We need a machine for the small mosaic works that still set marble pieces by hand: a fenced robot cell that takes loose tiles off a conveyor and lays them in trays for the gluing machine. The tiles are hexagons, 62 mm across flats and 6 thick, 54 g each. They slide off a 420 mm wide chute, lying any way round, at 750 to 760 mm above the floor. The gluing machine takes trays of 360 x 320 x 15 mm, with 15 mm free at each end for bumpers. Each tray holds twenty tiles inside a 300 x 300 field, in a honeycomb with 3 mm joints. I want at least 4 square metres an hour, and one operator who loads three or more trays at a time and never steps inside.

The robot has to be our own build, because we'll reuse it on other jobs where the tool comes in at any angle. It carries 7 kg on an ISO 9409-1-31.5-4-M5 flange. With its doors shut, and without the mains lead, the whole cell fits in 4.0 x 2.2 m and 2.3 m of height. Keep it under 800 kg, as some customers have upstairs floors. They give us a 400 V, 16 A socket (5.5 kW at most) and air at 6 bar. Stone dust gets everywhere. Guarding goes by ISO 13857, and the safety functions have to reach PL d.

We'll sell about 12 a year, priced in the middle of the market. We have what any special-machine builder has: machining, sheet metal, welding, an electrical bench and assembly. Around us are foundries, forges, moulders, extruders, platers, painters, printing bureaus, board makers and the usual catalogue suppliers.

## Design

**What 4 square metres an hour means**

Twenty tiles at a 65 mm pitch cover 20 x 65² x 0.866 = 0.073 m². The target therefore allows 66 s a tray. I allow 1.3 s to pick a tile, 4.2 s to carry, set and come back, and 5.5 s to change trays. With one cup, a tray takes 20 x 5.5 + 5.5 = 116 s, which is too slow. With four cups that gather a row and set it together, it takes 5 x (4 x 1.3 + 4.2) + 5.5 = 53 s, or 5.0 m² an hour.

**Which robot, and where it stands**

A delta robot is fast with 54 g tiles, but a plain one keeps its tool level. A gantry with one turning axis has the same limit. The later jobs need any tool angle, so I choose a six-axis arm.

The farthest tray row sets its reach. That row's middle lies 803 mm along and 336 mm across from the arm's axis, so 870 mm away. With the bar lifted 170 mm above it, the shoulder-to-wrist distance is 888 mm. An upper arm of 435 and a forearm of 470 with a 50 offset reach 435 + 473 = 908 mm.

The pedestal is 630 mm high. This puts the shoulder at 1030 mm, and the wrist centre is at 1039 mm when a row is set, so almost no reach is lost to height. Filling the pedestal with concrete would damp it, but adds 0.115 m³ x 2400 = 276 kg to an estimated 690 kg and breaks the mass limit. It stays a hollow box of 5 mm steel, with an 18 mm top that is faced after welding.

**Two lanes under one hatch**

Tiles and trays run side by side, under a hatch in one fence wall. A tray lane that ran on through the far wall would need a second guarded opening. Mine reverses instead: four trays run in to an end stop and come back one by one.

The tile belt is 500 mm wide, with 476 mm between its guides. It slides on stainless beds, and its drums taper by 0.8 mm on diameter over the last 120 mm at each end to keep it centred. Trays ride on two 25 mm belts over plastic wear strips. A stop pin sets a tray's place along the lane, and a 20 mm bore cylinder presses it against two rollers with 188 N (314 mm² x 0.6 MPa). A second cylinder holds the next tray back while the full one leaves.

The frame is bolted aluminium slot profile, so lanes, sensors and brackets can be shifted during set-up.

**What each joint has to carry**

With 7 kg at full stretch, the load alone puts 7 x 9.81 x 1.008 = 69 N m on J2. The links bring that to an estimated 158 N m. A 750 W motor at 3000 rpm gives 2.39 N m; through 120:1 at 75 per cent that is 215 N m. Accelerating at 360 degrees/s² takes J2 to some 240 N m for short moments, against the gear's peak of 450; the motor then gives 2.7 N m, which a servo bears briefly.

- J1 holds no weight. Swinging about 13 kg m² at 360 degrees/s² takes some 80 N m, and it has 179.
- J3 needs about 65 N m and has 95.
- With the load's centre 100 mm beyond the flange, J4 and J5 need 7 x 9.81 x 0.2 = 14 N m and have 35 each.
- J6, with the load 100 mm off its axis, needs 7 N m and has 23.

J2's 3 N m brake holds 360 N m through the gear.

The reducers are hollow strain wave units whose crossed rollers also carry the next link. At full stretch, with the load's centre at the flange's face, J1's bearing sees 158 N m of tilt at rest and 241 moving, against 313. J4's sees 39 and 64, against 64. The controller therefore has to lower acceleration as the entered load rises.

Each motor is a cartridge: turned aluminium can, bonded stator, brake and encoder. It is built and tested on the bench, then held by one ring of screws. J5 differs. In line with its reducer, the motor's can and brake would stand 69 mm out of one side of a 112 mm fork, so it lies 132 mm back and drives through a toothed belt.

**A bar that picks singly and sets in rows**

Four cups hang at 65 mm, the tray's own pitch. Each has a valve and a 25 mm lifter. A held tile is 6 mm thick, so it passes 19 mm above the loose ones while a neighbour picks. The tray pockets are 62.5 mm wide with a 1 mm lead-in, which forgives 1.25 mm of error each way. The tool's air branches off ahead of the dump valve, so an emergency stop drops no tile.

The camera hangs inside the hatch, 408 mm sideways from the near guide's edge. An 8 mm lens on a sensor about 8.4 mm wide sees some 520 mm to each side.

**Keeping people out**

Posts of 50 mm tube carry bought mesh. Two doors and the hatch have guard locks. The arm can reach past the fence, so the controller's safe zone keeps it 200 mm inside the mesh and 500 mm from the hatch. A 4 mm steel infill and the control cabinet close the bay under the lanes to a body, with 120 mm left open at the floor.

**Making twelve a year**

Twelve sets pay for patterns but not for dies. The six arm links are sand-cast A356 round cores, because most of their hollow rooms widen behind the openings, where milling from solid is slow or impossible. Only seats, bores, faces and holes are machined. Arm covers are printed in PA12. Brackets and enclosures are laser-cut and mostly bent, so they need no tools of their own. Posts and door frames are sawn tube. Shafts are turned, and their bearing journals ground. Motors, reducers, bearings, gearmotors, controls, cylinders and cups are bought.

**Cables and hoses**

Motor cables and the encoder bus run through the hollow shafts of J1 to J4, inside thin tubes that keep them off the fast rotors. J6's leads pass through a hollow trunnion. The tool's air hose and cable climb a duct on the fence and hang in a loop, then slide through an eye on the elbow.

**Building and servicing it**

1. Level the frame, fit the infill's lower brackets, then lower in the wired cabinet and the controller.
2. Anchor and grout the pedestal.
3. Fit the infill, then the two conveyors, built on the bench with their belts on.
4. Build the arm from the base outward and lower it onto two dowels.
5. Stand the fence, then connect, test and set each axis on its drilled zero marks.

A worn tile belt is cut, used to draw in the new one, and spliced in place. The tool comes off with four screws, once its two hoses and its cable are unplugged.

**Check against the brief**

- Output of 4 m²/h: to be tested. I work out 5.0, or about 4.7 with the run-in of fresh trays.
- Three trays at a time: met, four, laid on one after another as the belts run them in.
- Operator outside: met for trays, which come and go in front of the hatch. Missed tiles fall into a pan 770 mm behind the back door. Drawing it out from the doorway has to be tried; if that fails, the pan needs a pull rod.
- Tiles and trays: met. The tiles fill 295 x 290 of the 300 x 300 mm, and the 420 mm chute fits the 476 between the guides. Bumpers stand out 10 of the 15 mm; the belt top is at 754 mm, within 750 to 760.
- Size: met, 3.60 x 2.02 x 2.04 m with the air plug. Stretched upright, the arm lifts its cups to about 2.25 m, under the 2.3.
- Mass under 800 kg: estimated at 690, to be weighed.
- 7 kg on the flange: to be tested. The motors suffice, but J4's bearing has no margin at the set acceleration, and a load whose centre lies beyond the flange's face needs a lower one.
- Any tool angle: missed in one direction. J5 turns 120 degrees each way, so the tool can't point back to within 60 degrees of the forearm. Well before J5's ends this tool's ejector can hit the valves on the forearm, and near them the long bar can hit the forearm itself, so the shapes of tool and valves must be entered in the controller. A question for the buyer: will any later job need that last cone? It would take a new forearm fork and wrist.
- Supply: met. The robot's 3 kVA, 0.55 kW for the belts and 0.24 at 24 V make about 3.8 kVA before losses, against 5.5 kW. The cylinders are reckoned at 6 bar.
- ISO 13857: missed at the hatch and over the fence. The slot between belt and hatch is 161 mm high, and 205 between and beside the tray belts, where the infill ends at 710 mm. It passes no body, but a hand can reach in farther than the arm's 500 mm distance. A fixed tunnel over both lanes, with a floor in those gaps, has to bring the slot down to 120 mm or less and stand 350 mm out from the hatch: 350 + 500 gives the 850 mm that such a slot needs. A hand can also reach over the fence, whose mesh and hatch end at 1.96 m, to an arm that works high and close behind it. Both have to rise to a full 2 m, and above 1.4 m the safe zone has to keep the arm 600 mm inside the mesh, not 200.
- PL d: the safety relay, guard locks and robot controller are rated for it; the whole chain's level is to be worked out by ISO 13849-1, then tested.
- Dust: to be tested. J1 to J4 have V-rings, and the cabinet and operator box have foam seals. J5 and J6 rely on their reducers' own seals, and the robot controller's fan draws in the room's air. That fan needs a filter, and the controller's temperature has to be tested behind it.
- Price: not costed. Parts and hours have to be added up and set against the middle of the market before release.

Two castings, the base and the turret, are sensitive to how they are fed, so the first of each gets an X-ray. The brakes leave only 0.05 mm of play at the locating bearing. More would come out of the disc's 0.2 mm gap.

I haven't yet put the tunnel, the higher mesh and hatch, the smaller safe zone, the fan's filter or the controller's shapes of tool and valves into the model below. The first three hold up its release, because without them a hand can reach the moving arm.

design.py (build123d, millimetres) builds the pieces and their assembly, and ends with product, the parts list, where each made piece names the folder of its shop programs. Its other words: bodies: what moves as one, the first standing still; joins: how the copies of a body hold; joints: a tree, each at 0 in the pose drawn; stops: copies that meet at the end of a range; couples: gears, screws, belts and cables; cables: drawn only; order: each copy with the way it comes from, and how far; show: about six seconds of the product at work; stands: false if it is held, hung or bolted down; mounted: what a wall, door or bench holds; carries: the load of its use; yearly: how many are made in a year; spec: the ratings, loads, sizes and flows of such a product; drives: what moves each axis; tools: tool points with their payload; tolerances: datums, sizes and fits that matter, by piece. Part 1 of 6:

FILE: design.py
"""Mosaic tile assembly cell: a six-axis arm on a pedestal lifts loose tiles off a belt and sets them into trays, inside a mesh fence."""

import math
from bisect import bisect
from collections import namedtuple
from contextlib import contextmanager
from functools import cache
from itertools import accumulate, cycle

from build123d import *


# ---------------------------------------------------------------- sizes: fence
FENCE_L, FENCE_W, FENCE_H = 2230, 1810, 2000
POST, POST_WALL, POST_R = 50, 3, 5
FOOT, FOOT_T, ANCHOR_PITCH, CAP_T = 110, 8, 80, 8
DOOR_BAY, BACK_DOOR_X, HATCH_Y = 780, 670, (490, 1570)
WIRE, MESH_PITCH, MESH_Z = 3, (30, 60), (130, 1960)
FOLD_Z, FOLD_H, FOLD_DEPTH, SPARE_HOLE = (280, 1035, 1790), 76, 16, 6
TUBE, TUBE_WALL, TUBE_R, LEAF_GAP, MESH_LAP = 30, 3, 4, 5, 8
Leaf = namedtuple("Leaf", "width z0 z1 hinges")
DOOR = Leaf(DOOR_BAY - POST - 2 * LEAF_GAP, 130, 1975, (295, 1805))
HATCH = Leaf(HATCH_Y[1] - HATCH_Y[0] - POST - 2 * LEAF_GAP, 915, 1965, (1030, 1790))
MID_RAIL_Z, HANDLE_Z, HANDLE_PITCH = 1035, 1020, 130
SWITCH_PITCH, ACTUATOR_PITCH, TONGUE = 90, 60, (6, 24, 16)
Hinge = namedtuple("Hinge", "d length tab")
GATE_HINGE, CABINET_HINGE = Hinge(14, 90, 18), Hinge(8, 40, 12)
TOP_BAR_OVER, HEAD_PLATE, HEAD_PLATE_X = 85, (240, 100), 150
CAMERA_Z, CAMERA_Y = 1870, 960

# ---------------------------------------------------------------- sizes: frame, 40 series profile with slot 8
GRID, SLOT, SLOT_LIP, SLOT_ROOM, SLOT_DEPTH, CORE = 40, 8.2, 4.3, 20, 12.2, 6.8
LEG_X, LEG_Y, LEG_Z, SOLE_T = (-810, 790), (550, 1490), (90, 655), 15
BEAM_Z = (160, 410, 615)
BEAM_X = (LEG_X[0] - GRID / 2, LEG_X[1] + GRID / 2)
SHELF_X, SHELF_Y, SHELF_T = (-768, 745), (535, 965), 3
INNER_RAIL_Y = 950
SHELF_Z = BEAM_Z[0] + GRID + SHELF_T
SHELF_SCREWS = [(x, y) for x in (-20, 690) for y in (LEG_Y[0], INNER_RAIL_Y)] + [(-700, INNER_RAIL_Y)]
PLATE_T, LEG_PLATE_Z = 5, (595, 640, 690)
BRACKET_FOOT, BRACKET_HOLE = 45, 30
DUCT, DUCT_X, DUCT_Y = (60, 80), (-1085, 850), 1350
DUCT_Z = BEAM_Z[0] + GRID + DUCT[1] / 2
DUCT_WALL, DUCT_GLAND_X, DRIVER_HOLE = 2, (-995, 700), 13
SUPPLY_AT, SUPPLY_DUCT_Z, SUPPLY_DUCT_SCREWS = (FENCE_L - (POST + GRID) / 2, FENCE_W / 2), (20, 870), (200, 800)
POWER_CONDUIT, BOX_CONDUIT, CONDUIT_X, CONDUIT_BEND = 34, 25, (-995, -925), 42
BRIDGE_X, BRIDGE_Z, BRIDGE_SPACER, LIGHT_PITCH, SENSOR_Y, RAIL_SENSOR_X = 160, 1000, 40, 430, (1260, 1370), -85
INFILL_X, INFILL_T, INFILL_EDGE = -40, 4, 0.3  # the fixed guard under the hatch, and how far its edges are broken
INFILL_GAP, INFILL_BELT_GAP, INFILL_GLAND = 5, 26, (1342, 510)  # its gaps to frame and belts, and where the outlet sensor's cable passes it

# ---------------------------------------------------------------- sizes: conveyors
LANE_Z, DRUM, BELT_T = 710, 84, 2
RAIL_TOP = LANE_Z + GRID
BELT_Y, BELT_X, RAIL_GAUGE = 790, (-1270, 1190), 480
BELT_W, CROWN = 500, (0.8, 120)  # each drum's ends taper by so much over that length, which centres the belt
TRAY_Y, TRAY_BELT_W, TRACK_X, TRACK_GAUGE = 1260, 25, (-1090, 2100), 240
NOSE, NOSE_R, BEARING_PLATE_L, BEARING_PLATE_T = 90, 43, 225, 18
PLATE_SCREWS = [(x, y) for x in (115, 195) for y in (-GRID / 2, GRID / 2)]
DRUM_BEARING = (20, 47, 14)
LARGE_WASHER = (8.4, 24, 2)  # ISO 7093
AXLE, DRUM_L, DRUM_WALL, HUB_T, PULLEY_W, PULLEY_HUB = 25, 516, 3, 12, 32, 14
ENCODER_END, ENCODER_PIN, KEY_L = 34, (10, 40, 14), 40  # the pin's diameter, length and depth in the shaft
BED_L, BED_T, BED_SCREWS = 1135, 2, (-480, 0, 480)
TIE_L, TIE_T, TIE_X = 100, 3, (-620, 400, 1600)
RETURN_X, RETURN_D = (-690, 450), 25
GUIDE, GUIDE_Z = (12, 14), 763
KNOB_X = ((-950, -180, 700), (-700, -280, 700))
STATION_X, HOLD_X, END_STOP_X, OUTLET_SENSOR_X = 850, 1350, 2180, -900
ROLLER_X, ROLLER_D = (-150, 50, STATION_X - 85, STATION_X + 85, HOLD_X - 50, HOLD_X + 50), 56
TRAY, TRAY_X = (360, 320, 15), (-965, -500, -35, STATION_X)
TRAY_PITCH, ROW, ROWS = 65, 4, 5  # a honeycomb with joints of 3
TILE, TILE_T = 62, 6
POCKET, POCKET_DEPTH, POCKET_LEAD = TILE + 0.5, 3, 1
TILES = [(-1205, 900), (-1210, 765), (-1205, 680), (-1110, 795), (-1045, 910), (-1065, 675), (-955, 860), (-885, 935), (-925, 720), (-830, 805), (-740, 960), (-795, 680), (-705, 860),
         (-590, 820), (-525, 965), (-595, 700), (-440, 835), (-370, 960), (-200, 950), (-295, 745), (-120, 860), (0, 985), (15, 885), (-100, 710), (-10, 785)]
INNER_TILES, TILE_TURN = [(330, 900), (420, 700), (560, 830), (700, 690), (790, 910), (880, 720), (930, 880), (1010, 660), (1050, 800)], 17
CYLINDER, STOP_STROKE, STOP_PIN, CLAMP_STROKE, CLAMP_PAD = 36, 20, 12, 25, 20  # bore 20
CLAMP_TRAVEL = CLAMP_STROKE - 5  # the pad meets the tray with stroke to spare
STOP_X = STATION_X - TRAY[0] / 2 - STOP_PIN / 2
CATCH_PAN, CATCH_PAN_X = (190, BELT_W, 28), 1305
# Worm gearboxes of sizes 040 and 030: hollow shaft, key DIN 6885 with its depth in the shaft, and the ring of four M6 on the side face
Gearmotor = namedtuple("Gearmotor", "box width centres motor length bore key key_depth ring ring_turn")
BELT_MOTOR, TRAY_MOTOR = Gearmotor(100, 72, 40, 138, 215, 18, 6, 3.5, 75, 45), Gearmotor(80, 58, 30, 118, 145, 14, 5, 3, 65, 0)
TORQUE_ARM, TORQUE_ARM_T = 270, 4

# ---------------------------------------------------------------- sizes: cabinet, operator box, pedestal
SHEET = 1.5
CABINET, CABINET_X, CABINET_Y = (700, 270, 430), -415, 560
CABINET_DOOR, CABINET_DOOR_X, CABINET_DOOR_Z = (315, 390, 12), (-170, 148), 220
CABINET_FEET = [(x, y) for x in (-290, 290) for y in (30, 110)]
PANEL, PANEL_T, PANEL_SCREWS, DIN_Y, DIN_L = (580, 350), 3, [(x, y) for x in (-270, 270) for y in (-155, 155)], (95, -80), 560
GLANDS = [(y, z) for z in (50, 95, 140, 185) for y in (110, 150, 190)]
INLETS, OUTLET = [(120, 45), (180, 45)], (65, 60)
CABINET_SWING = {"left": [-141, 0], "right": [0, 107]}
LOCK_AT, ISOLATOR_AT, METER_AT = (-115, 0), (-55, 90), (65, 100)
# The doors shut on a foam strip, 3 squeezed to 2, that lies on a rebate behind the front and on a lip on the left door
FOAM, FOAM_BITE, REBATE_OUT, REBATE_IN, DOOR_LIP = (12, 3), 1, 6, 10, (374, 19, 11.5)
REBATE_Y = CABINET_DOOR[2] - FOAM_BITE + FOAM[1]
# A bar stands behind the doors' meeting edges; the lock's cam hooks behind it, and the right door traps the left one's lip
LOCK_BAR, LOCK_BAR_X, LOCK_BAR_Y, CAM, SPACER_L = (40, 20), sum(CABINET_DOOR_X) / 2, REBATE_Y + SHEET, (36, 18, 3), 12
LOCK_BAR_L, LOCK_BAR_SCREW, CAM_DEPTH = CABINET[2] - 2 * SHEET - SPACER_L, LOCK_BAR_Y + 12, LOCK_BAR_Y + LOCK_BAR[1] + 0.2
EARTH_AT, DOOR_EARTH_AT = (232, 60), (110, -150)
CLIP_AT, DOOR_CLIP_AT, CLIP_Z = (55, 300), (130, 0), 14
BOX, BOX_LID, BOX_Y, BOX_Z = (520, 360, 120), 15, 235, 1330
BOX_SEAM, BOX_SEAL = 1.5, 2.2  # between box and lid, and the free foam that fills it
BOX_PILLARS = [(x, y) for x in (-HATCH_Y[0] / 2, HATCH_Y[0] / 2) for y in (-155, 155)]
SCREEN, SCREEN_X = (365, 240), -43
SCREEN_SCREWS = [(SCREEN_X + x, y) for x in (-130, 130) for y in (-113, 113)]
BUTTONS = [(x, y) for y in (76, 21, -34, -89) for x in (170, 215)]
CONTROLS = ("Key switch", "Selector", "Key switch", "Reset button", "Push button", "Emergency stop", "Push button", "Push button")
CONTROLLER, CONTROLLER_X, TRANSFORMER, TRANSFORMER_X, UNITS_Y = (430, 300, 290), 375, (120, 300, 400), 680, 750
PEDESTAL, PEDESTAL_AT, PEDESTAL_WALL, PEDESTAL_TOP, PEDESTAL_SOLE = (500, 400, 630), (1465, 870), 5, 18, 10
FORK_SLOT = (350, 85, 100)
SOLE_LIP, ANCHOR_X, JACK_X, TOP_STOCK = 60, 200, 150, 2  # the sole's two flanges, with their anchors and levelling screws; what is faced off the top after welding

# ---------------------------------------------------------------- sizes: arm. Its links are drawn with the upper arm upright and the forearm level, pointing to +x
ARM_AT = (1540, 940)
SHOULDER_Z, UPPER_ARM, ELBOW_OFFSET, FOREARM, FLANGE_X = 400, 435, 50, 470, 100
POSE = (22, 12, 24, 0, 54, 22)
LIMITS = ((-170, 170), (-110, 120), (-204, 66), (-185, 185), (-120, 120), (-360, 360))
# Joint cartridges, named by the size of their strain wave gear; z = 0 is the seat on the casting and the output points to +z
Size = namedtuple("Size", "name flange ring screw count body lip length hub hub_ring hub_screw dowel floor cup bearing bore stator stack rotor can brake brake_l")
SIZE_32 = Size(32, 138, 125, 6, 8, 113, 14, 42, 90, 60, 8, 6, 12, 22, (30, 42, 7), 24, 85, 40, 52, 94, 80, 20)
SIZE_25 = Size(25, 107, 96, 5, 8, 86, 12, 36, 67, 48, 6, 5, 10, 19, (25, 37, 7), 19, 69, 32, 42, 77, 68, 15)
SIZE_17 = Size(17, 79, 71, 4, 6, 63, 9, 27, 48, 38, 4, 3, 8, 14, (17, 26, 5), 13, 50, 24, 30, 58, 57, 13)
CAN_FLANGE, SHIELD_T, SPIGOT, PILOT, CAN_BACK = 4, 5, 4, 2, 10
PLAY, NIP, BEARING_NIP = 0.04, 0.02, 0.01  # on the diameter: a slip fit, a press fit, and a bearing's k5 journal or K7 seat
END_FLOAT = 0.3  # of a shaft between its two bearings, so that no tolerance clamps them
BEARING_SLIP, ROTOR_FLOAT, BRAKE_GAP, WAVE_H = 0.01, 0.05, 0.2, 1.2  # a rotor's H6 seats, its end play at the locating bearing, the brake disc's gap, the fitted wave washer
WAVE_FREE = {SIZE_32: 3, SIZE_25: 3, SIZE_17: 2}  # the wave washers' free heights
DIAMOND_PLAY, DIAMOND_LAND = 0.03, 1 / 6  # of a diamond pin's head in its reamed hole, and the width of its lands in diameters
HUB_STOCK, WASHERS = 2, {4: (4.3, 9, 0.8), 6: (6.4, 12, 1.6), 8: (8.4, 16, 1.6), 12: (13, 24, 2.5)}  # cast on the floor under the hub screws, and washers ISO 7089
ZERO_MARK = (3, 1.5)  # a pair of drilled dots meets at each axis's zero
GEAR_Z = CAN_FLANGE + SHIELD_T
BOARD_D, BOARD_BORE, BOARD_RING, BOARD_T, BOARD_GAP, LEAD_HOLE, LEAD_TURN = 57, 24, 49, 1.6, 8, 4.5, 60
BRAKE_TURN, MOTOR_PLUG = 30, (8, 10, 22)
J1_SEAT, J2_SEAT, J3_SEAT, J4_SEAT, J5_SEAT, J6_SEAT, WEB = 175, -53, -41, 165, -74, 52, 14
WRIST_BELT, WRIST_TEETH, WRIST_PITCH = 132, 32, 3  # belt 360-3M-9
MOTOR_SHIFT = 1  # the J5 motor slides so far each way on its slots, to tension the belt
NOSE_BEARING, INPUT_CAP, INPUT_CAP_RING = (6, 12, 4), (50, 1.5), 42  # of the J5 input shaft
BASE_FOOT, BASE_FOOT_T, BASE_BOLTS, BASE_DOWELS = 240, 16, 200, [(30, -110), (30, 110)]
BASE_DOWEL_DEPTH, BASE_DOWEL_ZONE = 14, 0.08  # in the pedestal, and the position tolerance of their holes
BASE_TOWER, BASE_FLARE = [(224, BASE_FOOT_T - 2), (192, 50), (172, 222.5)], 70
BASE_BOX, BASE_BACK, BASE_WINDOW, WINDOW_Z = (116, 140), -146, (72, 84), 72
PLATE_SCREW_PITCH, PLUG_PLATE_T, BRAKE_BOARD, BRAKE_BOARD_GAP = (88, 100), 5, (64, 76), 40
PLUG_SCREWS, PLUG_CUTOUT, PLUG_HOOD = (32, 103), (35, 82), (43, 93, 104)  # heavy-duty connector, housing size 16B
FIXTURE_RING = 108  # tooling holes in the turret's web
TURRET_BARREL, TURRET_TOP, TURRET_BOSS = [(160, -100.5), (168, 0), (160, 62)], 490, 104
TURRET_NECK = [(224, -86, 86, -86, 86, 2, 0), (250, -85, 85, -85, 85, 2.1, 0), (300, -78, 78, -84, 66, 2.6, 0), (350, -75, 75, -86, 56, 3, 0), (395, -70, 70, -88, 52, 3.2, 0)]
UPPER_ARM_Y, UPPER_ARM_FACES = -132, (36, 28)
UPPER_ARM_ROWS = [(-84, -84, 84, -26, 32, 4, 0), (12, -83, 83, -26, 32, 4, 0), (110, -64, 64, -25, 31, 3.5, 0), (240, -50, 50, -25, 27, 3, 0), (350, -56, 56, -28, 24, 3.5, 0), (423, -66, 66, -30, 24, 4, 0), (502, -67, 67, -30, 24, 4, 0)]
ELBOW_BARREL = [(126, -82.5), (132, 0), (126, 58)]
ELBOW_NOSE = [(-78, -12, 102, -50, 50, 2.6, 0), (0, -26, 106, -53, 53, 3, 0), (70, -20, 104, -53, 53, 2.8, 0), (140, -3, 101, -51, 51, 2.2, 0), (197.5, 1, 99, -49, 49, 2, 0)]
FOREARM_ROWS = [(199, -48, 48, -48, 48, 2, 0), (225, -47, 47, -46, 46, 2.2, 0), (270, -49, 49, -46, 46, 3, 0), (330, -52, 52, -48, 48, 4.5, 0), (392, -52, 52, -48, 48, 4.5, 0)]
CHEEK_Y, CHEEK_R, CHEEK_X, FORK_GAP, FORK_PLUG = 56, 43, 324, 42.5, 50
FORK_SCREWS = [(290, 0), (405, -34), (405, 34)]
VALVE_X, VALVE_Z, VALVE_PITCH = 300, 52, 56
WRIST_HALF, WRIST_BOSS, WRIST_FLOOR, TRUNNION_RING, TRUNNION_BEARING = 40, 66, 5, 55, (25, 37, 7)
Cover = namedtuple("Cover", "d depth opening ring")
SHOULDER_COVER, TURRET_CAP, ELBOW_COVER = Cover(160, 36, 130, 145), Cover(104, 12, 81, 90), Cover(126, 30, 98, 112)
LOWER_CAP, UPPER_CAP = Cover(150, 14, 120, 135), Cover(116, 12, 88, 102)
COVER_WALL, COVER_SEAT, CAST_WALL = 2.5, 5, 7
TOOL_RING, TOOL_PILOT, TOOL_PIN = 31.5, 20, 5  # ISO 9409-1-31.5-4-M5
TOOL_DOWEL_DEPTH = 6  # in the flange and in the bar
SPACER, EJECTOR_Z = (56, 54), 16
BAR, BAR_LID, GASKET, BAR_GROOVE, CUP_L = (40, 300, 24), 4, 1, (10, 6), 33
LIFTER, LIFT, LIFTER_HEAD = (24, 42), 25, 10  # a cup's lifting cylinder, its stroke and the head of its rod
CUP_VALVE_PORTS, CUP_VALVE_SCREWS, CUP_VALVE_T = (8.5, 20), (16, 14), 12  # heights of the ports to cup and groove; pitch and height of the screws
BAR_DOWELS, BAR_KEEPERS = [(-15, 0), (15, 0)], [(-13, -20), (-13, 20)]
GASKET_SEAT = (3, 0.8)  # width and depth of the step round the groove: the gasket is squeezed by a fifth, and the lid bears on metal
TOOL_L = SPACER[1] + BAR_LID + BAR[2] + LIFTER[1] + LIFTER_HEAD + CUP_L
BAR_SCREWS = [(x, y) for x in (-13, 13) for y in (-135, -75, 75, 135)]

# ---------------------------------------------------------------- modelling helpers
X, Y, Z = Vector(1, 0, 0), Vector(0, 1, 0), Vector(0, 0, 1)
UP, DOWN = (Align.CENTER, Align.CENTER, Align.MIN), (Align.CENTER, Align.CENTER, Align.MAX)
PITCH = {3: 0.5, 4: 0.7, 5: 0.8, 6: 1, 8: 1.25, 10: 1.5, 12: 1.75}
CLEAR = {3: 3.4, 4: 4.5, 5: 5.5, 6: 6.6, 8: 9, 10: 11, 12: 13.5}
HEAD = {3: 5.5, 4: 7, 5: 8.5, 6: 10, 8: 13, 10: 16, 12: 18}
TAP_DRILL = {3: 2.5, 4: 3.3, 5: 4.2, 6: 5, 8: 6.8, 10: 8.5, 12: 10.2}
G18, G14 = (9.73, 0.907, 8.8), (13.16, 1.337, 11.8)  # ISO 228 pipe threads G1/8 and G1/4: diameter, pitch, tap drill
RIVET_HOLE, RIVET_L, CLINCH_HOLE = {5: 7, 6: 9}, {5: 10, 6: 12}, {5: 6.4, 6: 8.7}
Bore = namedtuple("Bore", "kind at along d depth through pitch drill")
HOLES, OUTLINES = [], []  # the hole table and the turned outlines of the piece in hand, for its programs


def at(x=0, y=0, z=0, up=Z, along=None):
    """A place whose z points along up and whose x points along along."""
    return Plane((x, y, z), x_dir=along or (Y if abs(Vector(up).X) > 0.9 else X), z_dir=up).location


def way_of(place, way=Z):
    return (place * Pos(way)).position - place.position


def spots(points, z=0, on=Location()):
    return [on * Pos(x, y, z) for x, y in points]


def ring(d, count, z=0, on=Location(), start=0):
    return [on * Rot(0, 0, start + 360 * k / count) * Pos(d / 2, 0, z) for k in range(count)]


def square(x, y=None):
    return [(i * x / 2, k * (y or x) / 2) for i in (-1, 1) for k in (-1, 1)]


def flipped(places):
    return [p * Rot(180, 0, 0) for p in places]


def holes(places, d, depth, through=True, kind="drill", pitch=0, drill=0):
    """Holes that go down from each place; kind is drill, ream, tap or spotface."""
    HOLES.extend(Bore(kind, p.position, -way_of(p), d, depth, through, pitch, drill or d) for p in places)
    with Locations(*places):
        Cylinder(d / 2, depth, align=DOWN, mode=Mode.SUBTRACT)
        if kind == "tap" and not through:
            Cylinder(drill / 2, depth + 3 * pitch, align=DOWN, mode=Mode.SUBTRACT)


def tapped(places, size, depth, through=True):
    d, pitch, drill = size if isinstance(size, tuple) else (size, PITCH[size], TAP_DRILL[size])
    holes(places, d, depth, through, "tap", pitch, drill)


def turned(outline, on=Location(), mode=Mode.ADD):
    """Revolves an outline of (diameter, z) about z; a third number chamfers that corner."""
    points = []
    for k, (d, z, *edge) in enumerate(outline):
        here = Vector(d / 2, z)
        sides = [Vector(q[0] / 2, q[1]) for q in (outline[k - 1], outline[(k + 1) % len(outline)])]
        points += [here + (q - here).normalized() * edge[0] for q in sides] if edge else [here]
    OUTLINES.append([(2 * p.X, p.Y) for p in points])
    section = Face(Wire.make_polygon([(p.X, 0, p.Y) for p in points]))
    revolve(on * section, Axis(on.position, way_of(on)), mode=mode)


def block(x, y, z, r=0, on=Location(), mode=Mode.ADD):
    """A block between the limits x, y and z (a number is a width about the middle), with upright corners of radius r."""
    (x0, x1), (y0, y1), (z0, z1) = (v if isinstance(v, tuple) else (-v / 2, v / 2) for v in (x, y, z))
    with BuildSketch() as plan:
        RectangleRounded(x1 - x0, y1 - y0, r) if r else Rectangle(x1 - x0, y1 - y0)
    extrude(on * Pos((x0 + x1) / 2, (y0 + y1) / 2, z0) * plan.sketch, z1 - z0, mode=mode)


def rod(d, z0, z1, places=(Location(),), mode=Mode.ADD):
    with Locations(*(p * Pos(0, 0, z0) for p in places)):
        Cylinder(d / 2, z1 - z0, align=UP, mode=mode)


def flange(edge, length, height, t):
    """A flange bent up at a radius of one thickness; edge lies under its outer face, with x along the bend and y pointing outward."""
    with BuildSketch(Plane.YZ) as bend:
        with BuildLine():
            RadiusArc((-2 * t, 0), (0, 2 * t), -2 * t)
            Polyline((0, 2 * t), (0, height), (-t, height), (-t, 2 * t))
            RadiusArc((-t, 2 * t), (-2 * t, t), t)
            Line((-2 * t, t), (-2 * t, 0))
        make_face()
    extrude(edge * bend.sketch, length / 2, both=True)


def channel(length, width, height, t):
    block(length, width - 4 * t, (0, t))
    for turn in (0, 180):
        flange(Rot(0, 0, turn) * Pos(0, width / 2), length, height, t)


def pan(length, width, height, t):
    block(length - 4 * t, width - 4 * t, (0, t))
    for turn, (a, b) in zip((0, 90, 180, 270), ((length, width), (width, length)) * 2):
        flange(Rot(0, 0, turn) * Pos(0, b / 2), a - 4 * t - 1, height, t)


def angle(width, foot, height, t):
    """An L bracket: its back stands on y = 0 and its foot runs toward -y."""
    block(width, (-foot, -2 * t), (0, t))
    flange(Location(), width, height, t)


def box_tube(w, h, wall, r, z0, z1):
    block(w, h, (z0, z1), r)
    block(w - 2 * wall, h - 2 * wall, (z0, z1), r - wall, mode=Mode.SUBTRACT)


def section(x, y0, y1, z0, z1, n, mid, slope):
    """The outline across X at x: y0 to y1 wide at height mid, z0 to z1 high; n is 2 for an ellipse and 6 for nearly square. Both halves lean in from mid by slope, the draft."""
    y, half, edges = (y0 + y1) / 2, (y1 - y0) / 2, []
    for high in (z1 - mid, z0 - mid):
        lean = min(slope * abs(high), 0.6 * half)
        turns = [k * math.pi / 400 for k in range(401)]
        rise = [abs(math.sin(t)) ** (2 / n) if 0 < k < 400 else 0 for k, t in enumerate(turns)]
        fine = [Vector(x, y + (half - lean * r) * math.copysign(abs(math.cos(t)) ** (2 / n), math.cos(t)), mid + high * r) for t, r in zip(turns, rise)]
        run = [0, *accumulate((b - a).length for a, b in zip(fine, fine[1:]))]
        stops = [(bisect(run, s := run[-1] * k / 12) - 1, s) for k in range(1, 12)]
        points = [fine[0], *(fine[i] + (fine[i + 1] - fine[i]) * ((s - run[i]) / (run[i + 1] - run[i])) for i, s in stops), fine[-1]]
        ways = [Vector(0, -lean, way * high).normalized() * (run[-1] / 12) for way in (1, -1)]
        edges.append(Edge.make_spline(points, ways, parameters=list(range(13)), scale=False))
    return Wire(edges)


def rounded(row, depth, how):
    """Rows that close an end over depth, as a "dome" or as a barrel about "z"."""
    x, y0, y1, z0, z1, n, mid = row
    y, out = (y0 + y1) / 2, []
    for f in (0.12, 0.2, 0.3, 0.4, 0.5, 0.6, 0.7, 0.8, 0.87, 0.93, 0.97, 0.99, 1):
        fz = f if how == "dome" else 1 - (1 - f) ** 4 * 1.3
        out.append((x + depth * (1 - math.sqrt(1 - f * f)), y + (y0 - y) * f, y + (y1 - y) * f, mid + (z0 - mid) * fz, mid + (z1 - mid) * fz, n, mid))
    return out


def even(rows):
    """Rows at even steps, on curves that pass through the given ones and never overshoot them."""
    steps = [math.hypot(b[0] - a[0], max(abs(v - u) for u, v in zip(a[1:5], b[1:5]))) for a, b in zip(rows, rows[1:])]
    rates = [[(v - u) / h for u, v in zip(a, b)] for a, b, h in zip(rows, rows[1:], steps)]
    slopes = [rates[0], *([2 * p * q / (p + q) if p * q > 0 else 0 for p, q in zip(a, b)] for a, b in zip(rates, rates[1:])), rates[-1]]
    out, count = [], min(max(round(sum(steps) / 15), 14), 40)
    for i in range(count):
        s, k = i * sum(steps) / (count - 1), 0
        while k < len(steps) - 1 and s > steps[k]:
            s, k = s - steps[k], k + 1
        t, h = s / steps[k], steps[k]
        out.append([(1 + 2 * t) * (1 - t) ** 2 * a + t * (1 - t) ** 2 * h * p + t * t * (3 - 2 * t) * b + t * t * (t - 1) * h * q for a, b, p, q in zip(rows[k], rows[k + 1], slopes[k], slopes[k + 1])])
    return out


def sculpted(rows, wall=0, start=None, end=None, on=Plane.XY, draft=1.5):
    """A smooth solid along X through rows (x, y0, y1, z0, z1, n, mid); start and end are (depth, how) for a closed end. With wall: the room inside it."""
    around = lambda k: (rows[max(k - 1, 0)], rows[min(k + 1, len(rows) - 1)])
    if wall:
        rows = [(r[0], *(r[i] + wall * math.hypot(1, (b[i] - a[i]) / (b[0] - a[0])) * (1 if i % 2 else -1) for i in range(1, 5)), *r[5:]) for k, r in enumerate(rows) for a, b in [around(k)]]
    for way, how in ((1, start), (-1, end)):
        if how:
            first, *rest = rows[::way]
            rows = (rounded((first[0] + way * wall, *first[1:]), way * (how[0] - wall), how[1]) + rest)[::way]
    rows = even(rows)
    steep = [min(math.hypot(1, max(abs(b[1] - a[1]), abs(b[2] - a[2])) / (b[0] - a[0])), 4) for a, b in map(around, range(len(rows)))]
    return Solid.make_loft([on * section(*r, math.tan(math.radians(draft)) * s) for r, s in zip(rows, steep)])


# ---------------------------------------------------------------- standard parts
def make_screw(d, length):
    """ISO 4762."""
    with BuildPart() as screw:
        turned([(0, -length), (d, -length, min(0.12 * d, 0.6)), (d, 0), (HEAD[d], 0), (HEAD[d], d, d / 10), (0, d)])
        with BuildSketch(Plane.XY.offset(d)):
            RegularPolygon({3: 2.5, 4: 3, 5: 4, 6: 5, 8: 6, 10: 8, 12: 10}[d] / 2, 6, major_radius=False)
        extrude(amount=-0.55 * d, mode=Mode.SUBTRACT)
    return screw.part


def make_button_screw(d, length):
    """ISO 7380."""
    head, high, key = {4: (7.6, 2.2, 2.5), 5: (9.5, 2.75, 3), 6: (10.5, 3.3, 4), 8: (14, 4.4, 5)}[d]
    with BuildPart() as screw:
        turned([(0, -length), (d, -length, min(0.12 * d, 0.6)), (d, 0), (head, 0), (head, 0.15 * high), (0.9 * head, 0.4 * high), (0.45 * head, high), (0, high)])
        with BuildSketch(Plane.XY.offset(high)):
            RegularPolygon(key / 2, 6, major_radius=False)
        extrude(amount=-0.55 * high, mode=Mode.SUBTRACT)
    return screw.part


def make_hexagon_screw(d, length):
    """ISO 4017."""
    flats, high = {8: (13, 5.3), 12: (18, 7.5)}[d]
    with BuildPart() as screw:
        turned([(0, -length), (d, -length, 0.6), (d, 0), (0, 0)])
        with BuildSketch():
            RegularPolygon(flats / 2, 6, major_radius=False)
        extrude(amount=high)
    return screw.part


def make_set_screw(d, length):
    """ISO 4026."""
    with BuildPart() as screw:
        turned([(0, -length), (d, -length, 0.6), (d, 0), (0, 0)])
        with BuildSketch():
            RegularPolygon(d / 4, 6, major_radius=False)
        extrude(amount=-0.6 * d, mode=Mode.SUBTRACT)
    return screw.part


def make_nut(d, flats, high):
    with BuildPart() as nut:
        with BuildSketch():
            RegularPolygon(flats / 2, 6, major_radius=False)
            Circle(d / 2, mode=Mode.SUBTRACT)
        extrude(amount=high)
    return nut.part


def make_rivet_nut(d):
    """Flush with the tube's face on z = 0."""
    with BuildPart() as nut:
        turned([(d, -RIVET_L[d]), (RIVET_HOLE[d], -RIVET_L[d], 0.4), (RIVET_HOLE[d], 0), (d, 0)])
    return nut.part


def make_clinch_nut(d):
    body, high = {5: (8.7, 2), 6: (11, 4)}[d]
    with BuildPart() as nut:
        turned([(d, -0.9), (CLINCH_HOLE[d], -0.9), (CLINCH_HOLE[d], 0), (body, 0), (body, high), (d, high)])
    return nut.part


def make_dowel(d, length):
    """ISO 2338."""
    with BuildPart() as pin:
        turned([(0, 0), (d, 0, d / 10), (d, length, d / 10), (0, length)])
    return pin.part


def make_diamond_pin(d, length, shank):
    """The round shank is pressed in; the head is relieved to two lands, which lie on x"""
    head, land = d - DIAMOND_PLAY, DIAMOND_LAND * d
    with BuildPart() as pin:
        turned([(0, 0), (d, 0, d / 10), (d, shank), (head, shank), (head, length, d / 10), (0, length)])
        with BuildSketch(Plane.XY.offset(shank)):
            with PolarLocations(0, 2):
                Polygon((-d / 2, land / 2), (0, (land + d * math.tan(math.radians(30))) / 2), (d / 2, land / 2), (d / 2, d), (-d / 2, d), align=None)
        extrude(amount=length - shank, mode=Mode.SUBTRACT)
    return pin.part


def make_slot_nut(d):
    """For slot 8; z = 0 is the profile's face."""
    half = [(3.9, -1), (3.9, -SLOT_LIP), (7.5, -SLOT_LIP), (7.5, -7), (5.2, -9.5)]
    with BuildPart() as nut:
        with BuildSketch(Plane.YZ):
            Polygon(*half[::-1], *((-y, z) for y, z in half), align=None)
        extrude(amount=10, both=True)
        rod(d, -10, 0, mode=Mode.SUBTRACT)
    return nut.part


def make_ring(bore, outside, width):
    with BuildPart() as part:
        turned([(bore, 0), (outside, 0), (outside, width), (bore, width)])
    return part.part


def raceway(bore, outside, width, play):
    """Between a ball bearing's rings."""
    d, ball = bore + 0.32 * (outside - bore) + play, (outside - bore) / 9
    return [(d, 0), (d, width / 2 - ball), (d + 2 * ball, width / 2), (d, width / 2 + ball), (d, width)]


def make_inner_ring(bore, outside, width):
    with BuildPart() as part:
        turned([(bore, 0), *raceway(bore, outside, width, 0), (bore, width)])
    return part.part


def make_outer_ring(bore, outside, width):
    with BuildPart() as part:
        turned([(outside, 0), (outside, width), *raceway(bore, outside, width, 0.1)[::-1]])
    return part.part


def make_earth_stud():
    with BuildPart() as stud:
        turned([(0, 0), (14, 0), (14, 2), (6, 2), (6, 16, 0.6), (0, 16)])
        with BuildSketch(Plane.XY.offset(2)):
            RegularPolygon(5, 6, major_radius=False)
        extrude(amount=11)
    return stud.part


def make_earth_lug():
    with BuildPart() as lug:
        block((-8, 30), 16, (0, 2), 4)
        block((14, 30), 8, (2, 8), 2)
        rod(CLEAR[6], 0, 2, mode=Mode.SUBTRACT)
    return lug.part


def make_gland(thread, cable):
    with BuildPart() as gland:
        turned([(cable, -10), (thread, -10, 0.6), (thread, 0), (thread + 2, 0), (thread + 2, 22, 3), (cable, 22)])
        with BuildSketch():
            RegularPolygon(thread / 2 + 2, 6, major_radius=False)
            Circle(cable / 2, mode=Mode.SUBTRACT)
        extrude(amount=6)
    return gland.part


# ---------------------------------------------------------------- fence
POST_FACES = [Rot(0, 0, turn) * at(POST / 2, up=X) for turn in (0, 90, 180, 270)]
BOX_OFFSET, APEX_WIRE_Y = HATCH_Y[0] / 2 - BOX_Y, WIRE - 0.2 - FOLD_DEPTH
# The heights of each post's rivet nuts on its faces +x, +y, -x and -y
SWITCH_Z, PILLAR_Z = (HANDLE_Z - SWITCH_PITCH / 2, HANDLE_Z + SWITCH_PITCH / 2), [BOX_Z + z for _, z in BOX_PILLARS[:2]]
POST_NUTS = {"Corner post": (FOLD_Z, FOLD_Z, (), ()), "Line post": ((), FOLD_Z, SUPPLY_DUCT_SCREWS, FOLD_Z), "Box post": ((), FOLD_Z, PILLAR_Z, ()), "Hinge post": ((), FOLD_Z, (), ()),
             "Lock post": (SWITCH_Z, (), (), FOLD_Z), "Hatch hinge post": ([CAMERA_Z], FOLD_Z, (), ()), "Hatch lock post": ([*SWITCH_Z, CAMERA_Z], (), PILLAR_Z, FOLD_Z)}


def post_nuts(kind):
    return [[face * Pos(BOX_OFFSET * (heights is PILLAR_Z), z) for z in heights] for face, heights in zip(POST_FACES, POST_NUTS[kind]) if heights]


def make_post(kind):
    with BuildPart() as post:
        box_tube(POST, POST, POST_WALL, POST_R, FOOT_T, FENCE_H - CAP_T)
        holes(sum(post_nuts(kind), []), RIVET_HOLE[6], POST_WALL)
        if kind == "Box post":
            holes([face * Pos(0, z) for face in POST_FACES[2:] for z in FOLD_Z], SPARE_HOLE, POST_WALL)
    return post.part


def make_post_foot():
    with BuildPart() as foot:
        block(FOOT, FOOT, (0, FOOT_T), 5)
        rod(12, 0, FOOT_T, spots(square(ANCHOR_PITCH) + [(0, 0)]), Mode.SUBTRACT)
    return foot.part


def make_post_cap():
    with BuildPart() as cap:
        block(POST, POST, (0, CAP_T), POST_R)
        tapped([Pos(0, 0, CAP_T)], 8, CAP_T)
    return cap.part


def make_mesh(width, z0, z1, folds=()):
    """Welded wire mesh from x = 0 to width; the upright wires lie on y = 0 and the V folds stand out toward -y. A level wire in each fold's apex makes it a beam."""
    path = [(0, 0, z0), *(p for z in folds for p in ((0, 0, z - FOLD_H / 2), (0, -FOLD_DEPTH, z), (0, 0, z + FOLD_H / 2))), (0, 0, z1)]
    with BuildPart() as upright:
        with BuildSketch(Plane.XY.offset(z0)):
            Circle(WIRE / 2)
        sweep(path=Wire.make_polygon(path, close=False), transition=Transition.RIGHT)
    with BuildPart() as level:
        with BuildSketch(Plane.YZ):
            Circle(WIRE / 2)
        extrude(amount=width)
    edges = [z0 + WIRE, *(z + side * (FOLD_H / 2 + WIRE) for z in folds for side in (-1, 1)), z1 - WIRE]
    heights = [a + (b - a) * k / n for a, b in zip(edges[::2], edges[1::2]) for n in [round((b - a) / MESH_PITCH[1])] for k in range(n + 1)]
    count = round((width - WIRE) / MESH_PITCH[0])
    levels = [Pos(0, WIRE - 0.4, z) for z in heights] + [Pos(0, APEX_WIRE_Y, z) for z in folds]
    return Compound([*(Pos(WIRE / 2 + (width - WIRE) * k / count, 0) * upright.solid() for k in range(count + 1)), *(place * level.solid() for place in levels)])


def make_panel(bay):
    return make_mesh(bay - POST, *MESH_Z, FOLD_Z)


def make_leaf_mesh(leaf):
    inset = TUBE - MESH_LAP
    return make_mesh(leaf.width - 2 * inset, leaf.z0 + inset, leaf.z1 - inset)


def make_panel_clip():
    """Its groove takes a fold of the panel's edge wire; it stops 0.3 short of the post, so the screw squeezes the wire. The apex wire passes in a slot."""
    with BuildPart() as clip:
        for z, grow in ((0.3, 0), (11, 0), (17, -6)):
            with BuildSketch(Plane.XY.offset(z)):
                Ellipse(22 + grow, 35 + grow)
        loft(ruled=True)
        with BuildSketch():
            trace(Wire.make_polygon([(0, -FOLD_H / 2), (-FOLD_DEPTH, 0), (0, FOLD_H / 2)], close=False).edges(), WIRE + PLAY)
            with Locations((-FOLD_DEPTH, 0)):
                Circle(WIRE)
        extrude(amount=WIRE, mode=Mode.SUBTRACT)
        block((-30, APEX_WIRE_Y + 2), WIRE + 1, (0, 17), 1.5, mode=Mode.SUBTRACT)
        rod(CLEAR[6], 0, 17, mode=Mode.SUBTRACT)
        rod(14, 12, 17, mode=Mode.SUBTRACT)
    return clip.part


def stile_nuts(z):
    """For the handle on -y, and for the actuator on +y."""
    return [[at(0, -TUBE / 2, z + side * HANDLE_PITCH / 2, -Y) for side in (-1, 1)], [at(MESH_LAP / 2, TUBE / 2, z + side * ACTUATOR_PITCH / 2, Y) for side in (-1, 1)]]


def make_leaf_tube(length, mitre=True, lock_z=None):
    """Along z; the long side of the mitres is +x."""
    with BuildPart() as tube:
        box_tube(TUBE, TUBE, TUBE_WALL, TUBE_R, 0, length)
        if mitre:
            with BuildSketch(Plane.XZ):
                Polygon((TUBE / 2, 0), (TUBE / 2, length), (-TUBE, length - 1.5 * TUBE), (-TUBE, 1.5 * TUBE), align=None)
            extrude(amount=TUBE, both=True, mode=Mode.INTERSECT)
        if lock_z:
            holes(sum(stile_nuts(lock_z), []), RIVET_HOLE[5], TUBE_WALL)
    return tube.part


def make_hinge_stile(leaf):
    return make_leaf_tube(leaf.z1 - leaf.z0)


def make_lock_stile(leaf):
    return make_leaf_tube(leaf.z1 - leaf.z0, lock_z=HANDLE_Z - leaf.z0)


def make_leaf_rail(leaf):
    return make_leaf_tube(leaf.width)


def make_mid_rail():
    return make_leaf_tube(DOOR.width - 2 * TUBE, mitre=False)


def make_hinge_pin(hinge, hand=1):
    """The lower half of a weld-on hinge; both tabs lie on the plane y = d / 2 + 1."""
    with BuildPart() as half:
        turned([(0, -hinge.length / 2), (hinge.d, -hinge.length / 2, hinge.d / 4), (hinge.d, 0), (hinge.d / 2, 0), (hinge.d / 2, hinge.d, 0.5), (0, hinge.d)])
        block(tuple(sorted((-hand * hinge.tab, 0))), (hinge.d / 4, hinge.d / 2 + 1), (hinge.d / 4 - hinge.length / 2, -1))
    return half.part


def make_hinge_socket(hinge, hand=1):
    with BuildPart() as half:
        turned([(0, hinge.d + 1), (hinge.d / 2 + 0.3, hinge.d + 1), (hinge.d / 2 + 0.3, 0), (hinge.d, 0), (hinge.d, hinge.length / 2, hinge.d / 4), (0, hinge.length / 2)])
        block(tuple(sorted((0, hand * hinge.tab))), (hinge.d / 4 + 0.5, hinge.d / 2 + 1), (1, hinge.length / 2 - hinge.d / 4))
    return half.part


def make_handle():
    with BuildPart() as handle:
        with BuildSketch(Plane.YZ) as side:
            Polygon((-80, 0), (80, 0), (76, 52), (-76, 52), align=None)
            fillet(side.vertices().group_by(Axis.Y)[-1], 20)
            RectangleRounded(100, 72, 12, mode=Mode.SUBTRACT)
        extrude(amount=13, both=True)
        screws = spots([(0, -HANDLE_PITCH / 2), (0, HANDLE_PITCH / 2)])
        rod(CLEAR[5], 0, 52, screws, Mode.SUBTRACT)
        rod(10, 8, 52, screws, Mode.SUBTRACT)
    return handle.part


def make_door_switch():
    """On the lock post's inner face, reaching behind the stile toward +x. Its bolt crosses the pocket for the tongue; the knob frees it from inside. The bolt is left off"""
    with BuildPart() as switch:
        block((-18, 58), 115, (0, 26), 6)
        block(TONGUE[0] + 4, TONGUE[1] + 4, (0, TONGUE[2] + 2), 1, Pos(POST / 2 + LEAF_GAP + (TUBE - MESH_LAP) / 2, 0), Mode.SUBTRACT)
        rod(12, 0, 14, [at(30, -57.5, 13, -Y)])
        rod(24, 26, 36, [Pos(36, 32)])
        rod(CLEAR[6], 0, 26, spots([(0, -SWITCH_PITCH / 2), (0, SWITCH_PITCH / 2)]), Mode.SUBTRACT)
        rod(11, 12, 26, spots([(0, -SWITCH_PITCH / 2), (0, SWITCH_PITCH / 2)]), Mode.SUBTRACT)
    return switch.part


def make_door_actuator():
    with BuildPart() as actuator:
        block(18, 80, (0, POST - TUBE), 4)
        block(*TONGUE[:2], (0, POST - TUBE + TONGUE[2]), 2)
        rod(8, -TONGUE[0], TONGUE[0], [at(0, 0, POST - TUBE + TONGUE[2] / 2, X)], Mode.SUBTRACT)
        rod(CLEAR[5], 0, POST, spots([(0, -ACTUATOR_PITCH / 2), (0, ACTUATOR_PITCH / 2)]), Mode.SUBTRACT)
        rod(10, 8, POST, spots([(0, -ACTUATOR_PITCH / 2), (0, ACTUATOR_PITCH / 2)]), Mode.SUBTRACT)
    return actuator.part


BAR_NUTS = [at(TUBE / 2, 0, HEAD_PLATE_X + side * HEAD_PLATE[0] / 3, X) for side in (-1, 1)]
CAMERA_NUTS = [at(TUBE / 2, 0, CAMERA_Y + side * 16, X) for side in (-1, 1)]


def make_top_bar():
    with BuildPart() as bar:
        box_tube(TUBE, TUBE, TUBE_WALL, TUBE_R, -TOP_BAR_OVER, DOOR_BAY + TOP_BAR_OVER)
        for side, d in ((-1, CLEAR[8]), (1, DRIVER_HOLE)):
            holes([at(0, side * TUBE / 2, z, side * Y) for z in (0, DOOR_BAY)], d, TUBE_WALL)
        holes(BAR_NUTS, RIVET_HOLE[5], TUBE_WALL)
    return bar.part


def make_bar_saddle():
    with BuildPart() as saddle:
        channel(28, TUBE + 5, 20, 2)
        rod(CLEAR[8], 0, 2, mode=Mode.SUBTRACT)
    return saddle.part


def make_head_plate():
    with BuildPart() as plate:
        block(HEAD_PLATE[0], (TUBE / 2 - HEAD_PLATE[1], TUBE / 2 - TUBE_R), (0, 2), 3)
        rod(CLEAR[5], 0, 2, spots([(side * HEAD_PLATE[0] / 3, 0) for side in (-1, 1)]), Mode.SUBTRACT)
    return plate.part


def make_camera_beam():
    with BuildPart() as beam:
        box_tube(TUBE, TUBE, TUBE_WALL, TUBE_R, HATCH_Y[0] - POST / 2, HATCH_Y[1] + POST / 2)
        for side, d in ((-1, CLEAR[6]), (1, DRIVER_HOLE)):
            holes([at(side * TUBE / 2, 0, y, side * X) for y in HATCH_Y], d, TUBE_WALL)
        holes(CAMERA_NUTS, RIVET_HOLE[5], TUBE_WALL)
    return beam.part


def make_camera():
    """Its foot lies on z = 0 and it looks toward -y."""
    with BuildPart() as camera:
        block(48, (-20, 12), (0, 6), 3)
        block(52, (-85, -12), (0, 48), 6)
        turned([(0, 0), (34, 0), (34, 18), (38, 18), (38, 42, 2), (0, 42)], at(0, -85, 24, -Y))
        rod(12, 0, 12, [at(0, -12, 30, Y)])
        rod(CLEAR[5], 0, 6, spots([(-16, 0), (16, 0)]), Mode.SUBTRACT)
    return camera.part


# ---------------------------------------------------------------- frame
BEAM_L, LOW_RAIL_L, INNER_RAIL_L = LEG_Y[1] - LEG_Y[0] - GRID, LEG_X[1] - LEG_X[0] - 2 * GRID, BEAM_X[1] - BEAM_X[0] - GRID
BELT_RAIL_L, TRACK_L = (b - a - 2 * NOSE for a, b in (BELT_X, TRACK_X))
BRIDGE_Y = (BELT_Y - RAIL_GAUGE / 2 - GRID, TRAY_Y + TRACK_GAUGE / 2 + GRID + BRIDGE_SPACER)
PROFILE_R, PROFILE_HOLLOW = 3, [(16, -6.5), (16, 6.5), (11.5, 6.5), (5, 13), (-5, 13), (-11.5, 6.5)]


def cores(cells):
    return [(0, (k - (cells - 1) / 2) * GRID) for k in range(cells)]


def profile_outline(cells):
    """40 wide and 40 x cells high, anticlockwise; a third number rounds that corner."""
    half = [(SLOT / 2, 0), (SLOT / 2, SLOT_LIP), (SLOT_ROOM / 2, SLOT_LIP), (SLOT_ROOM / 2, 7), (4.8, SLOT_DEPTH)]
    slot = [(-u, v) for u, v in half] + half[::-1]
    side = [(GRID / 2 - v, y + u) for _, y in cores(cells) for u, v in slot] + [(GRID / 2, cells * GRID / 2, PROFILE_R)]
    side += [(-u, cells * GRID / 2 - v) for u, v in slot] + [(-GRID / 2, cells * GRID / 2, PROFILE_R)]
    return side + [(-x, -y, *r) for x, y, *r in side]

def profile(length, cells=2, tap_ends=()):
    with BuildSketch() as shape:
        Polygon(*(p[:2] for p in profile_outline(cells)), align=None)
        fillet([v for v in shape.vertices() if abs(v.X * v.Y) > cells * GRID * GRID / 4 - 1], PROFILE_R)
        with Locations(*cores(cells)):
            Circle(CORE / 2, mode=Mode.SUBTRACT)
        if cells == 2:
            Polygon(*PROFILE_HOLLOW, *((-x, -y) for x, y in PROFILE_HOLLOW), align=None, mode=Mode.SUBTRACT)
    extrude(shape.sketch, length)
    for z in tap_ends:
        tapped([at(x, y, z, Z if z else -Z) for x, y in cores(cells)], 8, 22, through=False)


def make_leg():
    """The cross holes let a key reach the beams' screws in its slots."""
    with BuildPart() as leg:
        profile(LEG_Z[1] - LEG_Z[0], tap_ends=[0])
        holes([at(GRID / 2, GRID / 2, z + y - LEG_Z[0], X) for z in BEAM_Z for _, y in cores(2)], 7, GRID)
        holes([at(0, GRID, BEAM_Z[0] + y - LEG_Z[0], Y) for _, y in cores(2)], 7, 2 * GRID)
    return leg.part


def make_beam(length, keyed_at=None):
    with BuildPart() as beam:
        profile(length, tap_ends=[0, length])
        if keyed_at:
            holes([at(GRID / 2, y, keyed_at, X) for _, y in cores(2)], 7, GRID)
    return beam.part


def make_rail(length):
    with BuildPart() as rail:
        profile(length)
    return rail.part


def make_bridge_leg():
    length = BRIDGE_Z - LANE_Z + GRID
    with BuildPart() as leg:
        profile(length, 1, [length])
        holes([at(0, GRID / 2, GRID + y, Y) for _, y in cores(2)], CLEAR[8], GRID)
    return leg.part


def make_bridge_beam():
    length = BRIDGE_Y[1] - BRIDGE_Y[0]
    with BuildPart() as beam:
        profile(length + GRID)
        holes([at(0, GRID, GRID / 2 + z, Y) for z in (0, length)], 7, 2 * GRID)
    return beam.part


def make_sole_plate():
    with BuildPart() as plate:
        block(GRID, 2 * GRID, (0, SOLE_T), PROFILE_R)
        tapped([Pos(0, 0, SOLE_T)], 12, SOLE_T)
        holes(spots(cores(2), SOLE_T), CLEAR[8], SOLE_T)
        holes(spots(cores(2), SOLE_T), 14, 9, False, "spotface")
    return plate.part


def make_levelling_foot():
    with BuildPart() as foot:
        turned([(0, 0), (80, 0), (80, 8), (70, 14), (30, 22), (22, 32), (12, 34), (12, 120, 1), (0, 120)])
    return foot.part


LEG_PLATE_HOLES = [(x, z) for x in (-GRID / 2, GRID / 2) for z in LEG_PLATE_Z]


def make_leg_plate():
    with BuildPart() as plate:
        block(2 * GRID, (LEG_PLATE_Z[0] - 20, LEG_PLATE_Z[-1] + 22), (0, PLATE_T), 3)
        rod(CLEAR[8], 0, PLATE_T, spots(LEG_PLATE_HOLES), Mode.SUBTRACT)
    return plate.part


def make_lane_bracket():
    with BuildPart() as bracket:
        angle(GRID, BRACKET_FOOT, RAIL_TOP - LEG_Z[1] - 4, PLATE_T)
        rod(CLEAR[8], 0, PLATE_T, [Pos(0, -BRACKET_HOLE), *(at(0, 0, LANE_Z + y - LEG_Z[1], -Y) for _, y in cores(2))], Mode.SUBTRACT)
    return bracket.part


SHELF_NUTS = {5: [(CABINET_X + x, CABINET_Y + y) for x, y in CABINET_FEET],
              6: [(middle + x, UNITS_Y + y) for (w, d, _), middle in ((CONTROLLER, CONTROLLER_X), (TRANSFORMER, TRANSFORMER_X)) for x, y in square(w - 40, d + 24)]}


def make_shelf():
    with BuildPart() as shelf:
        block(SHELF_X, SHELF_Y, (0, SHELF_T), 5)
        rod(CLEAR[6], 0, SHELF_T, spots(SHELF_SCREWS), Mode.SUBTRACT)
        rod(16, 0, SHELF_T, [Pos(CABINET_X + LOCK_BAR_X, CABINET_Y + LOCK_BAR_SCREW)], Mode.SUBTRACT)  # reaches the lock bar's lower screw
        for size, points in SHELF_NUTS.items():
            holes(spots(points, SHELF_T), CLINCH_HOLE[size], SHELF_T)
    return shelf.part


# For each of the infill's brackets: the profile's y, the side of it, and the height of its lower slot
INFILL_SEATS = [(INNER_RAIL_Y, 1, BEAM_Z[0] - GRID / 2), (LEG_Y[1], -1, BEAM_Z[0] - GRID / 2), *((TRAY_Y + side * TRACK_GAUGE / 2, side, LANE_Z - GRID / 2) for side in (-1, 1))]
INFILL_HOLES = [(y + side * (GRID / 2 + BRACKET_HOLE), z) for y, side, z in INFILL_SEATS]


def make_infill(edge=INFILL_EDGE):
    """Shuts the bay under the lanes, from the cabinet to the hatch's hinge post; x and y are the cell's y and z"""
    around = lambda y, width: (y - width / 2 - INFILL_GAP, y + width / 2 + INFILL_GAP)
    low, high = (0, SHELF_Z + INFILL_GAP), (LANE_Z - DRUM / 2 - BELT_T - INFILL_BELT_GAP, RAIL_TOP)
    notches = [((0, around(INNER_RAIL_Y, GRID)[1]), low), ((around(LEG_Y[1], GRID)[0], FENCE_W), low), (around(DUCT_Y, DUCT[0]), (0, around(DUCT_Z, DUCT[1])[1])),
               (around(BELT_Y, RAIL_GAUGE + GRID), high), *((around(y, GRID), high) for y, _, _ in INFILL_SEATS[2:])]
    with BuildPart() as infill:
        block((CABINET_Y + CABINET[1] + INFILL_GAP, HATCH_Y[1] - POST / 2 - INFILL_GAP), (BEAM_Z[0] - GRID, LANE_Z), (0, INFILL_T))
        for across, up in notches:
            block(across, up, (0, INFILL_T), mode=Mode.SUBTRACT)
        fillet(infill.edges().filter_by(Axis.Z), 5)
        if edge:
            chamfer(infill.edges().filter_by(Plane.XY), edge)
        rod(CLEAR[8], 0, INFILL_T, spots(INFILL_HOLES), Mode.SUBTRACT)
        rod(GLAND_HOLE, 0, INFILL_T, spots([INFILL_GLAND]), Mode.SUBTRACT)
    return infill.part


def make_duct():
    """Along z from its outer end; +y is up and -x faces the cabinet."""
    with BuildPart() as duct:
        box_tube(*DUCT, DUCT_WALL, 4, 0, DUCT_X[1] - DUCT_X[0])
        for side, d in ((-1, CLEAR[6]), (1, DRIVER_HOLE)):
            holes([at(0, side * DUCT[1] / 2, x - DUCT_X[0], side * Y) for x in BEAM_X], d, DUCT_WALL)
        holes([at(-DUCT[0] / 2, 0, x - DUCT_X[0], -X) for x in CONDUIT_X], POWER_CONDUIT, DUCT_WALL)
        holes([at(DUCT[0] / 2, 0, x - DUCT_X[0], X) for x in DUCT_GLAND_X], GLAND_HOLE, DUCT_WALL)
    return duct.part


def make_tube_insert(w, h, floor):
    """A cap, or without its floor a collar, for the end of a duct. Its ribs are left off"""
    grip = 2 * DUCT_WALL - PLAY
    with BuildPart() as insert:
        block(w, h, (0, 3), 4)
        block(w - grip, h - grip, (-14, 0), 2.2)
        block(w - 10, h - 10, (-14, 3 - floor), 3, mode=Mode.SUBTRACT)
    return insert.part


def make_supply_duct():
    with BuildPart() as duct:
        box_tube(GRID, DUCT[0], DUCT_WALL, 4, *SUPPLY_DUCT_Z)
        for side, d in ((1, CLEAR[6]), (-1, DRIVER_HOLE)):
            holes([at(side * GRID / 2, 0, z, side * X, Y) for z in SUPPLY_DUCT_SCREWS], d, DUCT_WALL)
    return duct.part


# ---------------------------------------------------------------- conveyors
BELT_SPAN, TRACK_SPAN = RAIL_GAUGE + GRID, TRACK_GAUGE + GRID
GEARBOX_Z = 29
ENCODER_GAP = 12  # room for the hub's collar
ENCODER_Z, ENCODER_SCREW, TETHER_T = GEARBOX_Z + BELT_MOTOR.width + ENCODER_GAP, at(0, 0, -5, Y), 4


def make_bearing_plate():
    """z = 0 lies on the rail, which runs toward +x. Seat for a 6204 bearing, N7."""
    _, outside, width = DRUM_BEARING
    with BuildPart() as plate:
        with BuildSketch() as plan:
            with BuildLine():
                Polyline((0, -NOSE_R), (BEARING_PLATE_L, -GRID), (BEARING_PLATE_L, GRID), (0, NOSE_R))
                ThreePointArc((0, NOSE_R), (-NOSE_R, 0), (0, -NOSE_R))
            make_face()
            fillet(plan.vertices().group_by(Axis.X)[-1], 4)
        extrude(amount=BEARING_PLATE_T)
        turned([(0, 0), (outside + 1, 0), (outside - NIP, 0.5), (outside - NIP, width), (outside - 5, width), (outside - 5, BEARING_PLATE_T), (0, BEARING_PLATE_T)], mode=Mode.SUBTRACT)
        holes(spots(PLATE_SCREWS, BEARING_PLATE_T), CLEAR[8], BEARING_PLATE_T)
        holes(spots(PLATE_SCREWS, BEARING_PLATE_T), 14, 9, False, "spotface")
    return plate.part


def make_tension_block():
    with BuildPart() as part:
        block(20, GRID + 20, (0, 19), 2)
        holes(spots(cores(2), 19), CLEAR[8], 19)
        tapped([at(10, 0, 9, X)], 8, 20)
    return part.part


def key_place(span, motor):
    return at(motor.bore / 2, 0, span + GEARBOX_Z + motor.width / 2, X, Z)


def gearbox_screws(motor, z=0, on=Location()):
    return ring(motor.ring, 4, z, on, motor.ring_turn)
